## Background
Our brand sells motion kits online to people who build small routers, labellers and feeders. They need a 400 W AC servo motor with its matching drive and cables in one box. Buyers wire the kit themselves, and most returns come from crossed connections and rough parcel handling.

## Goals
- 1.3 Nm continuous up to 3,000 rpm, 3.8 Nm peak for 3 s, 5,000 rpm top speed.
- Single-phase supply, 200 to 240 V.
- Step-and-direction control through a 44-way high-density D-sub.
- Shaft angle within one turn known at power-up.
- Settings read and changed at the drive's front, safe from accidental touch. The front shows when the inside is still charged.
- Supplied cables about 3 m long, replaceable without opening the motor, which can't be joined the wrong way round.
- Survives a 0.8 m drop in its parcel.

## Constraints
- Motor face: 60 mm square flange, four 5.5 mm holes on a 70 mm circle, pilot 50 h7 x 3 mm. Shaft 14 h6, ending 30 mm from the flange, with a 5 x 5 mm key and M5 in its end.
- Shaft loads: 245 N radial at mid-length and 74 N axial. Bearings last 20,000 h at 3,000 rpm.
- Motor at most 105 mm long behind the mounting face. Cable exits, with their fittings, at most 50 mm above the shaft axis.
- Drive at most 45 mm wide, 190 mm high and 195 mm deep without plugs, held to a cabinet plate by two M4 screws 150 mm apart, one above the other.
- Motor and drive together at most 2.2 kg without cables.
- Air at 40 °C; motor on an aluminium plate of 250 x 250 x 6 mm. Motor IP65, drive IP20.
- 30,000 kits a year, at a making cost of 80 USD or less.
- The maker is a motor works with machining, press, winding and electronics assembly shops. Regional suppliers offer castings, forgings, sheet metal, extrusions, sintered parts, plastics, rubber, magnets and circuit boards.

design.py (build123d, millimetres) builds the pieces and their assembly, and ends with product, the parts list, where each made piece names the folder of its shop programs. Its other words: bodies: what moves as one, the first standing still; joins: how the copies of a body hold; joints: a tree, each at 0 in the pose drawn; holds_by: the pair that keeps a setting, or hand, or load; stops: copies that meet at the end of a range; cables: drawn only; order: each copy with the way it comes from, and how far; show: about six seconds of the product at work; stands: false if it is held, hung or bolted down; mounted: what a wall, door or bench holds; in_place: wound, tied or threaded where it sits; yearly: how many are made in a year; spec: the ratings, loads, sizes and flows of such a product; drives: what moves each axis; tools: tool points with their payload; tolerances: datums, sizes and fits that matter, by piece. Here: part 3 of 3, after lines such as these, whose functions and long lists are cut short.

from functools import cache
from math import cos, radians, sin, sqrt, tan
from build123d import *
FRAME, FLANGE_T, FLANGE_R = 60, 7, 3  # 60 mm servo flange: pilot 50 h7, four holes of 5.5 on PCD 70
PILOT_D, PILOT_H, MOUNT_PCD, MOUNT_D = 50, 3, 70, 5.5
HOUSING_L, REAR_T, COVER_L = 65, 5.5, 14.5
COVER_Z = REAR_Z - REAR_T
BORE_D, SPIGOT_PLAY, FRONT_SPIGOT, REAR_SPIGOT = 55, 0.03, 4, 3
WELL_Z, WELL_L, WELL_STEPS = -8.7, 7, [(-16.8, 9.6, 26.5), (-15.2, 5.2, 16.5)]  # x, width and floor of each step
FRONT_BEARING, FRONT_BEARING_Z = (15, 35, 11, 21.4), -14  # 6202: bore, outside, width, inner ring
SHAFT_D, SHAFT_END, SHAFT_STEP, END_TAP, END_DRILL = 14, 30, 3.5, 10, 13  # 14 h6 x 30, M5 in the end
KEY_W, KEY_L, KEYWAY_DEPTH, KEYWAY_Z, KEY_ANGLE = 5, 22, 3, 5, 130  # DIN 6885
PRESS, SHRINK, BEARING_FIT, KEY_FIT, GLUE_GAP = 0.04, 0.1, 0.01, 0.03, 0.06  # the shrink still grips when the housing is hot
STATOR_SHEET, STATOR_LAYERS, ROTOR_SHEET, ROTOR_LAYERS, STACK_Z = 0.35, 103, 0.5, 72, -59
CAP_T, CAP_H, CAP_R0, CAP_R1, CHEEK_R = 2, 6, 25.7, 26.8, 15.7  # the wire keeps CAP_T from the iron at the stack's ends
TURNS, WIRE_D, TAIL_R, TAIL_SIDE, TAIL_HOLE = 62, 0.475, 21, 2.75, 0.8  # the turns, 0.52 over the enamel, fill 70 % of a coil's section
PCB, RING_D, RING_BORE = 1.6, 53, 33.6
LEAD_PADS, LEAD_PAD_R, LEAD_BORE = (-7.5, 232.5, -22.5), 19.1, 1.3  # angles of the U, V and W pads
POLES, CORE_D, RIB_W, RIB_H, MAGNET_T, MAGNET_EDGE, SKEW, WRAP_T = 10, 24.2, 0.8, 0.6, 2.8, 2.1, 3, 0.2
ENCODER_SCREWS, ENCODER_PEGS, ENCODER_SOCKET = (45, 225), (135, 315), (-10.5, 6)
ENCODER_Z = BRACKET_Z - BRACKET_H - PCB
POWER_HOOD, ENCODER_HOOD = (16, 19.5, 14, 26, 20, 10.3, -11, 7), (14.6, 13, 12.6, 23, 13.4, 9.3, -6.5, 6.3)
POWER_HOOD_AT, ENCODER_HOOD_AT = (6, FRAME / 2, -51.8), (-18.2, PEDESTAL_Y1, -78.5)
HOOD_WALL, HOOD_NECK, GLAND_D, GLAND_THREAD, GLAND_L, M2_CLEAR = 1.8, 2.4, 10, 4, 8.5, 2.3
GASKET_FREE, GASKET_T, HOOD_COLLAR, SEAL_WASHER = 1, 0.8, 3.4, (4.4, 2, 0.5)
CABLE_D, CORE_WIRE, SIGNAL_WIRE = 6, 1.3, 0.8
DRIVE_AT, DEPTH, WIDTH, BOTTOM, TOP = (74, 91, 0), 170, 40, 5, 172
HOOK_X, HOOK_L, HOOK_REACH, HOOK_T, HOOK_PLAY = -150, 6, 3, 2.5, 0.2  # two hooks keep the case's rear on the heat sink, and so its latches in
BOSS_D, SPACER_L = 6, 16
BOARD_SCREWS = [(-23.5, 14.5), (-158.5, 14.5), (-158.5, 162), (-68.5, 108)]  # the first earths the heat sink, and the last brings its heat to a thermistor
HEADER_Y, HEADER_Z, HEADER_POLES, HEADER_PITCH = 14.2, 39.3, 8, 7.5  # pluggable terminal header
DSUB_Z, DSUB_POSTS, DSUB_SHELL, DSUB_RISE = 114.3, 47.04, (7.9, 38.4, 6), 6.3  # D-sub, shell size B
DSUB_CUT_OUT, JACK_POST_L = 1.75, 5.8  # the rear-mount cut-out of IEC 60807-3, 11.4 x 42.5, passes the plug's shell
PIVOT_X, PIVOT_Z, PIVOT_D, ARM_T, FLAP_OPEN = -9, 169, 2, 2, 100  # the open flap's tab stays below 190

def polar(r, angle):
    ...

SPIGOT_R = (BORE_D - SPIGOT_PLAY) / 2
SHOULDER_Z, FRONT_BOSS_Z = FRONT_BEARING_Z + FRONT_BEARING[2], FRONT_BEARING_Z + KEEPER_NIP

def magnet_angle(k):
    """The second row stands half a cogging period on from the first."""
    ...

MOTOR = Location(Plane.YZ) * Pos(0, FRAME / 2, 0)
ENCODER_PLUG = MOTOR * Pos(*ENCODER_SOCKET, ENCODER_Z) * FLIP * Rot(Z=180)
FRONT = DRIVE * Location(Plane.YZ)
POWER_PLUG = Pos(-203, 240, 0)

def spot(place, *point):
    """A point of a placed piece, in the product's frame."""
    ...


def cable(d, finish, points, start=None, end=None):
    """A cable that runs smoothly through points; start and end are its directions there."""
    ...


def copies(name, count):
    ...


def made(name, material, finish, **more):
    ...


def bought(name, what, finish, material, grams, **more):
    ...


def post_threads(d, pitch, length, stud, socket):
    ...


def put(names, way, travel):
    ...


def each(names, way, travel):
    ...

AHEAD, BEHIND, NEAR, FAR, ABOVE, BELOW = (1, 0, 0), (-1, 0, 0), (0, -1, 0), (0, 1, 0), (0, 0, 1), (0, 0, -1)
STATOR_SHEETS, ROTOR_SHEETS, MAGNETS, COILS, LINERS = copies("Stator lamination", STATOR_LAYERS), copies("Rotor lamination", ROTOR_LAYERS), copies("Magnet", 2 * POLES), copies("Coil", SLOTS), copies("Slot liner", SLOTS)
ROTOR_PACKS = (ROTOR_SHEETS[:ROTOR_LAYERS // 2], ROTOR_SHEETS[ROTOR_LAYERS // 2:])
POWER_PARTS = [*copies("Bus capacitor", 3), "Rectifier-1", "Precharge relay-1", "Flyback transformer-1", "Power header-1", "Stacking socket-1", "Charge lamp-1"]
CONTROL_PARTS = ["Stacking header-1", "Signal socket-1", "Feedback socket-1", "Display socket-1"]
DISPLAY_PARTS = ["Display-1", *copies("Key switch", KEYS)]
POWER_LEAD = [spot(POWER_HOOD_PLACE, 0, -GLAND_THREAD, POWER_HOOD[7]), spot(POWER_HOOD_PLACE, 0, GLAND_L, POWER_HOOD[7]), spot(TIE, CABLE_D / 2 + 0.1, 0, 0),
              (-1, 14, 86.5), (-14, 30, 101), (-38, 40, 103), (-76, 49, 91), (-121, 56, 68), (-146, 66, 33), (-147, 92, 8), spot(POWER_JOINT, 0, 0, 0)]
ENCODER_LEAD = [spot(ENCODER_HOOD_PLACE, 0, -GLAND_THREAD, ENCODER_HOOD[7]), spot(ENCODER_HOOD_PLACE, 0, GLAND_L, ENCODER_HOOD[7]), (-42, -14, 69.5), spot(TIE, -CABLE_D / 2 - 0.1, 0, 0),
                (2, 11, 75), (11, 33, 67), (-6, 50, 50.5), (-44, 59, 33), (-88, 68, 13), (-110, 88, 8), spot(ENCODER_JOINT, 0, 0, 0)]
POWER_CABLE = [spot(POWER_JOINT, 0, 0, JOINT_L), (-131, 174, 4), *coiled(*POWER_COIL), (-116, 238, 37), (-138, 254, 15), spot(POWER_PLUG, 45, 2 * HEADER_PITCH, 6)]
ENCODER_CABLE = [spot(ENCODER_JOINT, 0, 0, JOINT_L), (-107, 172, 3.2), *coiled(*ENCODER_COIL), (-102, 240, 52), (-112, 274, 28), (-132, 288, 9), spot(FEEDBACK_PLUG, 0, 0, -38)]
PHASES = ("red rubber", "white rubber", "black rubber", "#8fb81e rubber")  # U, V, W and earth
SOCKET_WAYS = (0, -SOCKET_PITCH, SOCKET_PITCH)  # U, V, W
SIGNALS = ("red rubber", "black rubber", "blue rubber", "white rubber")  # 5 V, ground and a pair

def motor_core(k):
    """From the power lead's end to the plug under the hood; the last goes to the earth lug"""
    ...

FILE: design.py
def motor_tail(k):
    """From the socket, round behind the phase ring to its pad. Its contact is fed out through the housing's slot, and clicked into the socket there"""
    x, pad, back = POWER_HOOD_AT[0] + SOCKET_WAYS[k], LEAD_PADS[k], STACK_Z - CAP_H - PCB
    arc = [(*polar((LEAD_PAD_R, 21, 22)[k], 80 + (pad - 80) * part), back - 4) for part in (0.3, 0.55, 0.8)]
    return [spot(MOTOR, *p) for p in ((x, BORE_D / 2, back - 1), (x, sqrt(24 ** 2 - x ** 2), back - 1.3), *arc, (*polar(LEAD_PAD_R, pad), back))], BELOW, AHEAD


def plug_core(k):
    """From the power cable's end to the four poles that are the lower ones once the keyed plug is in: U, V, W and PE from the middle down"""
    return [spot(POWER_PLUG, 45, 2 * HEADER_PITCH + (k - 1.5) * 1.35, 6), spot(POWER_PLUG, 7, (k + 0.5) * HEADER_PITCH, 6)]


def encoder_core(k):
    """From the encoder lead's end, down the well and round a loop to the plug. The loop's 55 mm of slack let it be plugged in before the cover goes on"""
    side, (x, y, z), (well, _, floor), level = k - 1.5, ENCODER_HOOD_AT, WELL_STEPS[-1], ENCODER_Z - 1.55
    across, along = polar(SIGNAL_WIRE * 0.75, (45, -45, 135, -135)[k])  # the four lie in a bundle, clear of the well's walls
    down = [(x + 1 + across, y + GASKET_T + ENCODER_HOOD[7] + along, z - GLAND_THREAD), (well + across, y, COVER_Z + WELL_Z - 1 - along), (well + across, floor + 2, level + 0.4 - along)]
    loop = [(*polar(radius + side, angle), level) for radius, angle in ((16.5, 125), *[(-ENCODER_SOCKET[0], 75 - 45 * n) for n in range(6)])]
    return [*[spot(MOTOR, *p) for p in down + loop], spot(ENCODER_PLUG, side, -4.15, 1.55)]


# Supply rails
#   Mains, 200 to 240 V, 4 A: header poles L1 and L2, behind the cabinet's stop contactor; a 6.3 A fuse that breaks 1500 A in each; pole PE goes to the heat sink.
#   Bus, 283 to 339 V, 1.7 A: rectifier, precharge resistor and relay, 540 uF. A bleeder takes it under 60 V in two minutes; a neon lamp glows until about then.
#     Poles P and BR take a braking resistor of 40 ohms or more.
#   15 V, 0.2 A, at bus minus: a winding of the flyback stage on the power board, for the power module, the relay, the braking transistor and the couplers' live side.
#   5 V, 0.6 A, isolated: its regulated winding, for control board, display and encoder; 3.3 V from it on the control and encoder boards.
# Loads and inputs
#   Motor, 2.5 A rated and 8.5 A for 3 s (12 A crest): 600 V 20 A power module, 12 A header poles U, V, W, power plug, 4 x 0.5 mm2 cable, 9 A coupling, lead,
#     9 A plug and socket under the hood, phase ring. The fourth core earths the motor at the lug beside that socket, where the housing is bare of paint.
#   Encoder: RS-485 port on the control board, feedback socket and plug, 3 m cable, coupling, lead, wire plug on the encoder board. The screen isn't drawn
#   Signal socket: step and direction, an analogue command, eight 24 V inputs, four 50 mA outputs, the position as A, B and Z, and RS-485 to the host.
#     An open stop loop holds the power module shut down; the controller can only read it.
#   Heat: a thermistor on the heat sink; the winding is guarded by the controller's I2t model. Display and keys: a four-pin strip. There is no brake and no fan.
CABLES = [
    *[cable(CABLE_D, "black rubber", lead, AHEAD, FAR) for lead in (POWER_LEAD, ENCODER_LEAD)],
    *[cable(CABLE_D, "black rubber", run, FAR, BEHIND) for run in (POWER_CABLE, ENCODER_CABLE)],
    *[cable(CORE_WIRE, colour, *motor_core(k)) for k, colour in enumerate(PHASES)],
    *[cable(CORE_WIRE, colour, *motor_tail(k)) for k, colour in enumerate(PHASES[:3])],
    *[cable(CORE_WIRE, colour, plug_core(k), BEHIND, BEHIND) for k, colour in enumerate(PHASES)],
    *[cable(SIGNAL_WIRE, colour, encoder_core(k), BEHIND, ABOVE) for k, colour in enumerate(SIGNALS)],
]

product = {
    "name": "AC servo motor 400 W, with drive",
    "yearly": 30000,
    "pieces": {
        **made("Front shield", "aluminium A380", "aluminium", inside="dark grey paint"),  # painted all over, and bright only where it is turned afterwards
        **made("Housing", "aluminium 6063-T6", "black paint"),
        **made("Rear shield", "aluminium A380", "black paint"),
        **made("Encoder cover", "aluminium A380", "black paint"),
        **made("Keeper plate", "steel DC01", "zinc steel"),
        **made("Shaft", "steel C45", "steel"),
        **made("Rotor lamination", "electrical steel M400-50A", "steel"),
        **made("Stator lamination", "electrical steel M270-35A", "steel"),
        **made("Balance ring", "brass C260", "brass"),
        **made("Magnet hub", "brass C360", "brass"),
        **made("Slot liner", "PET", "white plastic", flexible=True),  # class F laminate of polyester film and fleece
        **made("End insulator", "PPS-GF40", "black plastic"),
        **made("Phase ring", "FR4", "green plastic"),
        **made("Encoder bracket", "PA6-GF30", "black plastic"),
        **made("Encoder board", "FR4", "green plastic"),
        **made("Power hood", "PA6-GF30 V0", "black plastic"),
        **made("Encoder hood", "PA6-GF30 V0", "black plastic"),
        **made("Power gasket", "rubber FKM", "black rubber"),
        **made("Encoder gasket", "rubber FKM", "black rubber"),
        **made("Motor label", "PET", "light grey plastic"),
        **made("Hot sign", "PET", "#f2c500 plastic"),
        **made("Heat sink", "aluminium A380", "aluminium"),
        **made("Insulating sheet", "PC V0", "black plastic"),
        **made("Power board", "FR4", "green plastic"),
        **made("Control board", "FR4", "green plastic"),
        **made("Display board", "FR4", "green plastic"),
        **made("Case", "PC-ABS V0", "black plastic"),
        **made("Fascia", "PC-ABS V0", "#c4c3cf plastic"),
        **made("Flap", "PC", "#d3d0de plastic"),
        **made("Drive label", "PET", "white plastic"),
        # The motor's tie, cover, keeper, encoder and hood screws go in with thread locker, which isn't listed as a join
        "Tie screw": {"bought": "ISO4762 M3x75"},
        "Cover screw": {"bought": "ISO4762 M3x12"},
        "Keeper screw": {"bought": "ISO7380 M2.5x6"},
        "Encoder screw": {"bought": "ISO7045 M2x10"},
        "Hood screw": {"bought": "ISO7045 M2x6", "finish": "blackened steel"},
        **{name: {"bought": "ISO7045 M3x6"} for name in ("Power board screw", "Control board screw", "Fascia screw")},
        "Lug screw": {"bought": "ISO7045 M3x5"},
        "Module screw": {"bought": "ISO7045 M3x8"},
        "Earth screw": {"bought": "ISO7045 M4x6"},
        "Case screw": {"bought": "ISO10642 M2.5x8", "finish": "blackened steel"},
        "Display screw": {"bought": "TAPPING 2.2x6.5"},
        "Housing O-ring": {"bought": "ORING 55x1", "material": "rubber FKM"},
        "Cover O-ring": {"bought": "ORING 51x1", "material": "rubber FKM"},
        # Both bearings are shielded (2Z), of clearance C3 for their tight journals, and greased for 150 C
        **{f"Front bearing {ring}": {"bought": "BEARING 6202"} for ring in ("outer", "inner")},
        **{f"Rear bearing {ring}": {"bought": "BEARING 6001"} for ring in ("outer", "inner")},
        **bought("Flap pin", "knurled hinge pin 2 x 40, plain at its ends", "steel", "stainless steel 304", 1),
        **bought("Shaft seal", "radial shaft seal 15 x 26 x 4, FKM", "dark grey rubber", "rubber FKM", 2),
        **bought("Wave washer", "wave spring washer for a 28 mm bearing, 2.4 free, 50 N at 1.2", "blackened steel", "spring steel", 0.6),
        **bought("Snap ring", "circlip DIN 471 15 x 1", "blackened steel", "spring steel", 0.7, flexible=True),
        **bought("Key", "parallel key DIN 6885 5 x 5 x 22, one round end", "steel", "steel C45", 4),
        **bought("Magnet", "NdFeB arc magnet N48SH, crowned, 18 x 7.8 x 2.8", "nickel", "NdFeB", 2.6),  # magnetised on the rotor, north and south in turn
        **bought("Magnet wrap", "glass-fibre banding tape 0.2 x 36", "#c9b36a plastic", "glass fibre", 1.3),
        **bought("Encoder magnet", "NdFeB disc magnet N35SH, 6 x 2.5, magnetised across", "nickel", "NdFeB", 0.5),
        **bought("Coil", f"enamelled copper wire {WIRE_D} mm, class H, {TURNS} turns", "copper", "copper", 9.4),  # the wire is bought, and the maker winds it
        **bought("Earth lug", "ring terminal M3 for 0.5 mm2", "tin", "copper", 0.2),
        **bought("Motor socket", "keyed power socket, 3 ways at 3.2 mm, with crimp contacts, 400 V 9 A", "black plastic", "PBT-GF30", 0.6),
        **bought("Motor plug", "keyed power plug, 3 ways at 3.2 mm, right angle, 400 V 9 A", "black plastic", "PBT-GF30", 1),
        **bought("Lug washer", "serrated lock washer DIN 6798 A 3.2", "zinc steel", "spring steel", 0.05),
        **bought("Earth washer", "serrated lock washer DIN 6798 A 4.3", "zinc steel", "spring steel", 0.15),
        **bought("Sealing washer", "nylon sealing washer 2 x 4.4 x 0.5, heat-stabilised for 130 C", "black plastic", "PA6", 0.01),  # one of the power hood's tapped holes goes through
        **bought("Cable gland", "cable gland M10 x 1 for 4 to 6.5 mm", "black plastic", "PA6", 1.2, threads=[{"male": True, "d": GLAND_D, "pitch": 1, "from": [0, 0, 0], "to": [0, 0, -GLAND_THREAD]}]),
        **bought("Cable tie", "cable tie 2.5 mm", "black plastic", "PA6", 0.2, flexible=True),
        # The four halves are moulded onto their cables, so that no water runs in along the cores
        **bought("Power lead plug", "sealed cable plug, keyed, 4 ways, 400 V 9 A, IP65 when joined", "black plastic", "PA6", 4),
        **bought("Power cable socket", "sealed cable socket, keyed, 4 ways, 400 V 9 A, IP65 when joined", "black plastic", "PA6", 3.5),
        **bought("Encoder lead plug", "sealed cable plug, keyed, 9 ways, IP65 when joined", "black plastic", "PA6", 5),
        **bought("Encoder cable socket", "sealed cable socket, keyed, 9 ways, IP65 when joined", "black plastic", "PA6", 4.5),
        **bought("Power plug", "terminal plug, 8 poles at 7.5 mm, 400 V 12 A", "black plastic", "PA6", 15),
        **bought("Feedback plug", "IEEE 1394 plug, 6 ways", "black plastic", "PBT-GF30", 12),
        **bought("Power module", "IGBT power module STGIPS20C60-H, 600 V 20 A", "black plastic", "epoxy", 13),  # on a film of thermal paste, which isn't drawn
        **bought("Bus capacitor", "electrolytic capacitor 180 uF 400 V, 18 x 40", "#1c2a55 plastic", "aluminium", 15),
        **bought("Rectifier", "bridge rectifier GBU8J, 600 V 8 A", "black plastic", "epoxy", 4),
        **bought("Precharge relay", "relay Finder 32.21, 12 V coil, 250 V 6 A", "black plastic", "PBT-GF30", 4),
        **bought("Flyback transformer", "flyback transformer E 20/10/6, 1.2 mH, 72 : 12 : 4 turns, 8 W, reinforced insulation", "#d9b92e plastic", "ferrite", 14),
        **bought("Power header", "shrouded terminal header, 8 poles at 7.5 mm, keyed, right angle, 400 V 12 A", "black plastic", "PA6", 9),
        **bought("Stacking socket", "socket strip 2 x 11, 2.54 mm", "black plastic", "PBT-GF30", 1.6),
        **bought("Stacking header", "stacking pin header 2 x 11, 2.54 mm", "black plastic", "PBT-GF30", 2),
        **bought("Display socket", "socket strip 1 x 4, 2.54 mm, right angle", "black plastic", "PBT-GF30", 0.4),  # its bent legs aren't drawn
        **bought("Display header", "pin header 1 x 4, 2.54 mm, surface mount", "black plastic", "PBT-GF30", 0.3),
        **bought("Charge lamp", "neon lamp in a holder, with a light pipe", "#401010 plastic", "PC", 0.5),
        **bought("Spacer", "hexagon spacer M3 x 16, male and female", "brass", "brass C360", 2.8, threads=post_threads(3, 0.5, SPACER_L, 6, 7)),
        **bought("Signal socket", "D-sub socket, 44 ways, high density, right angle", "nickel", "steel", 16, inside="black plastic",
                 threads=[{"male": False, "d": 2.84, "pitch": 0.635, "from": [0, y, 0], "to": [0, y, -6]} for y in (-DSUB_POSTS / 2, DSUB_POSTS / 2)]),
        **bought("Jack post", "D-sub jack post 4-40 UNC", "nickel", "brass C360", 0.9, threads=post_threads(2.84, 0.635, JACK_POST_L, 5, 4)),
        **bought("Feedback socket", "IEEE 1394 socket, 6 ways, upright", "nickel", "steel", 3, inside="black plastic"),
        **bought("Wire socket", "wire-to-board socket, 4 ways at 1 mm, for 125 C", "white plastic", "LCP", 0.1),  # on the land pattern of JST SH
        **bought("Wire plug", "wire-to-board plug, 4 ways at 1 mm, for 125 C", "white plastic", "LCP", 0.05),
        **bought("Display", "LED display, five digits of 0.25 inch, common anode", "#401010 plastic", "epoxy", 2),
        **bought("Key switch", "tactile switch TL3305C, 4.5 x 4.5 x 7", "black plastic", "PA6", 0.2),
    },
    "bodies": {
        "frame": ["Housing-1"],
        "rotor": ["Shaft-1", "Key-1", "Snap ring-1", "Front bearing inner-1", "Rear bearing inner-1", *ROTOR_SHEETS, *MAGNETS, *copies("Balance ring", 2), "Magnet wrap-1", "Magnet hub-1", "Encoder magnet-1"],
        "flap": ["Flap-1"],
    },
    "joins": [
        *[[a, b, "glue"] for stack in (STATOR_SHEETS, *ROTOR_PACKS) for a, b in zip(stack, stack[1:])],  # the die stacks them in line, with dots of adhesive
        *[[sheet, "Housing-1", "press"] for sheet in STATOR_SHEETS],  # shrunk in, with the housing at 180 C
        *[[sheet, "Shaft-1", "press"] for sheet in ROTOR_SHEETS],
        # A magnet is bonded by its end to a balance ring, and above all by its base, 120 mm2, to the 36 sheets under it; only the end is listed
        *[[name, f"Balance ring-{k // POLES + 1}", "glue"] for k, name in enumerate(MAGNETS)],
        *[[ring, seat, "glue"] for ring, sheet in zip(copies("Balance ring", 2), (ROTOR_SHEETS[0], ROTOR_SHEETS[-1])) for seat in ("Shaft-1", sheet)],
        *[["Magnet wrap-1", name, "glue"] for name in MAGNETS],
        *[[name, "Shaft-1", "press"] for name in ("Key-1", "Front bearing inner-1", "Rear bearing inner-1")],
        ["Magnet hub-1", "Shaft-1", "glue"],  # retaining compound
        ["Snap ring-1", "Shaft-1", "snap"], ["Encoder magnet-1", "Magnet hub-1", "glue"], ["Shaft seal-1", "Front shield-1", "press"],
        ["End insulator-1", STATOR_SHEETS[-1], "glue"], ["End insulator-2", STATOR_SHEETS[0], "glue"],  # by pegs and the impregnating varnish, which holds liners and coils too
        *[[name, coil, "glue"] for name, coil in zip(LINERS, COILS)],
        *[[name, "End insulator-1", "glue"] for name in COILS],
        *[[name, "Phase ring-1", "solder"] for name in COILS],
        ["Wire socket-1", "Encoder board-1", "solder"],
        *[[name, "Power board-1", "solder"] for name in [*POWER_PARTS, "Power module-1"]],
        *[[name, "Control board-1", "solder"] for name in CONTROL_PARTS],
        *[[name, "Display board-1", "solder"] for name in [*DISPLAY_PARTS, "Display header-1"]],
        ["Wire plug-1", "Wire socket-1", "press"], ["Motor plug-1", "Motor socket-1", "press"],  # held by their contacts and a friction lock, and pulled by hand
        *[[f"{name} lead plug-1", f"{name} cable socket-1", "press"] for name in ("Power", "Encoder")],  # they latch
        *[[name, "Power board-1", "glue"] for name in copies("Bus capacitor", 3)],  # a bead of silicone under each can
        ["Motor label-1", "Housing-1", "glue"], ["Hot sign-1", "Housing-1", "glue"], ["Drive label-1", "Case-1", "glue"], ["Insulating sheet-1", "Heat sink-1", "glue"],
        ["Case-1", "Heat sink-1", "snap"],
        ["Flap pin-1", "Fascia-1", "press"],
    ],
    "joints": [
        {"name": "shaft", "type": "hinge", "on": "frame", "moves": "rotor", "at": spot(MOTOR, 0, 0, 0), "axis": AHEAD},
        {"name": "flap", "type": "hinge", "on": "frame", "moves": "flap", "at": spot(FRONT, WIDTH / 2, PIVOT_Z, PIVOT_X), "axis": NEAR, "range": [0, FLAP_OPEN], "holds_by": ["Flap-1", "Fascia-1"]},
    ],
    "stops": [{"joint": "flap", "at": 0, "between": ["Flap-1", "Fascia-1"]}, {"joint": "flap", "at": FLAP_OPEN, "between": ["Flap-1", "Fascia-1"]}],

    "drives": [{"joint": "shaft", "by": ["Coil-1", "Magnet-1"], "rated": 1.3, "peak": 3.8, "speed": 5000 * 6, "brake": False}],  # top speed; the rated torque holds up to 3,000 rpm
    "tools": [{"on": "Shaft-1", "at": spot(MOTOR, 0, 0, SHAFT_END / 2), "payload_kg": 25}],
    "cables": CABLES,
    "tolerances": {  # the stator's shrink fit, the depth of the front bearing's seat, the pilot's h7, the shaft's h6, and the spigots that keep the shaft square to the flange
        "Housing": {"features": [{"at": [0, 0, -HOUSING_L / 2], "d": BORE_D, "size": "JS6"}]},
        "Stator lamination": {"features": [{"at": [0, 0, STATOR_SHEET / 2], "d": BORE_D + SHRINK, "size": [-0.02, 0.06]}]},  # a new die cuts at the low end, and wears upward
        "Front shield": {"features": [
            *[{"at": [FRONT_BEARING[1] / 2 + side * 1.5, 0, z], "place": 0.03} for side, z in ((-1, SHOULDER_Z), (1, FRONT_BOSS_Z))],
            {"at": [PILOT_D / 2, 0, PILOT_H / 2], "size": [-0.015, 0.01], "position": 0.025},
            {"at": [SPIGOT_R, 0, -FLANGE_T - FRONT_SPIGOT / 2], "size": "js6"}]},
        "Rear shield": {"features": [{"at": [SPIGOT_R, 0, REAR_SPIGOT / 2], "size": "js6"}]},
        "Shaft": {"features": [{"at": [-SHAFT_D / 2, 0, SHAFT_END / 2], "size": [-0.005, 0.006]}]},
    },
    "order": [
        {"group": "stator pack", "steps": each(STATOR_SHEETS, AHEAD, 5)},
        *[{"group": f"rotor pack {k + 1}", "steps": each(pack, BEHIND, 5)} for k, pack in enumerate(ROTOR_PACKS)],
        {"group": "stator", "steps": [
            {"put": ["@stator pack"]}, put(LINERS, AHEAD, 45), put("End insulator-1", AHEAD, 10), put("End insulator-2", BEHIND, 10),
            {"put": COILS, "in_place": "wound"}, put("Phase ring-1", BEHIND, 10)]},
        {"group": "rotor", "steps": [
            {"put": ["Shaft-1"]}, put("Balance ring-1", BEHIND, 65), *each(["@rotor pack 1", "@rotor pack 2"], BEHIND, 65),
            *[put(name, (0, *polar(1, KEY_ANGLE + magnet_angle(k))), 8) for k, name in enumerate(MAGNETS)],
            put("Balance ring-2", BEHIND, 30), {"put": ["Magnet wrap-1"], "in_place": "wound"},
            put(["Rear bearing inner-1", "Rear bearing outer-1"], BEHIND, 20)]},
        {"group": "front end", "steps": [
            {"put": ["@rotor"]}, put(["Front bearing inner-1", "Front bearing outer-1"], AHEAD, 50), put("Snap ring-1", AHEAD, 40),
            put("Front shield-1", AHEAD, 50), put("Keeper plate-1", BEHIND, 70), put(copies("Keeper screw", 3), BEHIND, 70), put("Housing O-ring-1", BEHIND, 80)]},
        {"group": "rear end", "steps": [{"put": ["Rear shield-1"]}, put("Wave washer-1", AHEAD, 15), put("Housing O-ring-2", AHEAD, 10), put("Cover O-ring-1", BEHIND, 10)]},
        {"group": "encoder", "steps": [{"put": ["Encoder board-1"]}, put("Wire socket-1", BEHIND, 10)]},
        {"group": "cover", "steps": [
            {"put": ["Encoder cover-1"]}, put("Encoder gasket-1", ABOVE, 10), put("Encoder hood-1", ABOVE, 20), put(copies("Hood screw", 4)[2:], ABOVE, 20), put("Cable gland-2", AHEAD, 10)]},
        {"group": "hood", "steps": [{"put": ["Power hood-1"]}, put("Power gasket-1", BELOW, 10), put("Cable gland-1", AHEAD, 10)]},
        {"put": ["Housing-1"]}, put("@stator", BEHIND, 70), put("Motor socket-1", ABOVE, 10), put("@front end", AHEAD, 85), put("@rear end", BEHIND, 20), put(copies("Tie screw", 4), BEHIND, 80),
        put("Shaft seal-1", AHEAD, 40), put("Key-1", (0, *polar(1, KEY_ANGLE)), 10), put("Magnet hub-1", BEHIND, 15), put("Encoder magnet-1", BEHIND, 10),
        put("Encoder bracket-1", BEHIND, 10), put("@encoder", BEHIND, 10), put(copies("Encoder screw", 2), BEHIND, 15), put("Wire plug-1", BELOW, 5),
        put("@cover", BEHIND, 25), put(copies("Cover screw", 4), BEHIND, 25),
        put("Earth lug-1", ABOVE, 10), put("Lug washer-1", ABOVE, 10), put("Lug screw-1", ABOVE, 15), put("Motor plug-1", ABOVE, 10), put("@hood", ABOVE, 20),
        put(copies("Sealing washer", 2), ABOVE, 20), put(copies("Hood screw", 2), ABOVE, 20), {"put": ["Cable tie-1"], "in_place": "tied"}, put("Motor label-1", NEAR, 10), put("Hot sign-1", FAR, 10),
        put(["Power lead plug-1", "Encoder lead plug-1", "Power plug-1", "Feedback plug-1"], ABOVE, 20), put(["Power cable socket-1", "Encoder cable socket-1"], FAR, 20),
        {"group": "power board", "steps": [{"put": ["Power board-1"]}, put(POWER_PARTS, NEAR, 20)]},
        {"group": "control board", "steps": [{"put": ["Control board-1"]}, put(CONTROL_PARTS, FAR, 20), put(copies("Jack post", 2), AHEAD, 15)]},
        {"group": "display", "steps": [{"put": ["Display board-1"]}, put(DISPLAY_PARTS, AHEAD, 10), put("Display header-1", BEHIND, 10)]},
        {"group": "fascia", "steps": [
            {"put": ["Fascia-1"]}, put("@display", BEHIND, 20), put(copies("Display screw", 2), BEHIND, 15), put("Flap-1", AHEAD, 20), put("Flap pin-1", NEAR, 45)]},
        {"group": "drive", "steps": [
            {"put": ["Heat sink-1"]}, put("Insulating sheet-1", NEAR, 35), put("Power module-1", NEAR, 35), put(copies("Module screw", 2), NEAR, 35),
            put("@power board", NEAR, 35), put(copies("Power board screw", len(BOARD_SCREWS)) + copies("Spacer", 4), NEAR, 35), put("@control board", NEAR, 25), put(copies("Control board screw", 4), NEAR, 15),
            {"put": ["Case-1"], "path": [[HOOK_REACH + 0.5, 0, 0], [0, -WIDTH, 0]]}, put("Case screw-1", BELOW, 15), put("Case screw-2", ABOVE, 15), put("@fascia", AHEAD, 30), put(copies("Fascia screw", 3), FAR, 15),
            put(copies("Earth washer", 2), FAR, 10), put(copies("Earth screw", 2), FAR, 15), put("Drive label-1", NEAR, 5)]},
        put("@drive", ABOVE, 50),
    ],
    "show": [{"move": {"flap": FLAP_OPEN}, "seconds": 0.8}, {"move": {"shaft": 90}, "seconds": 0.6}, {"move": {"shaft": -90}, "seconds": 0.8},
             {"move": {"shaft": 1080}, "seconds": 2.4, "steady": True}, {"move": {"shaft": 720}, "seconds": 0.8}, {"move": {"flap": 0}, "seconds": 0.8}],
    "stands": False, "mounted": ["Front shield-1", "Heat sink-1"],  # in use the motor is bolted to its machine, and the drive to the cabinet's plate
    "spec": {"grams": 2000,
             "volts": 230, "watts": 400, "mates": [["Front shield-1", "PCD 70"]],
             "ip": 20,  # the drive's; the motor is IP65
             "loads": [{"on": "Shaft-1", "newtons": 245, "way": BELOW, "at": spot(MOTOR, 0, 0, SHAFT_END / 2)}, {"on": "Shaft-1", "newtons": 74, "way": BEHIND, "at": spot(MOTOR, 0, 0, SHAFT_END)},
                       {"joint": "shaft", "newton_metres": 3.8}]},
}
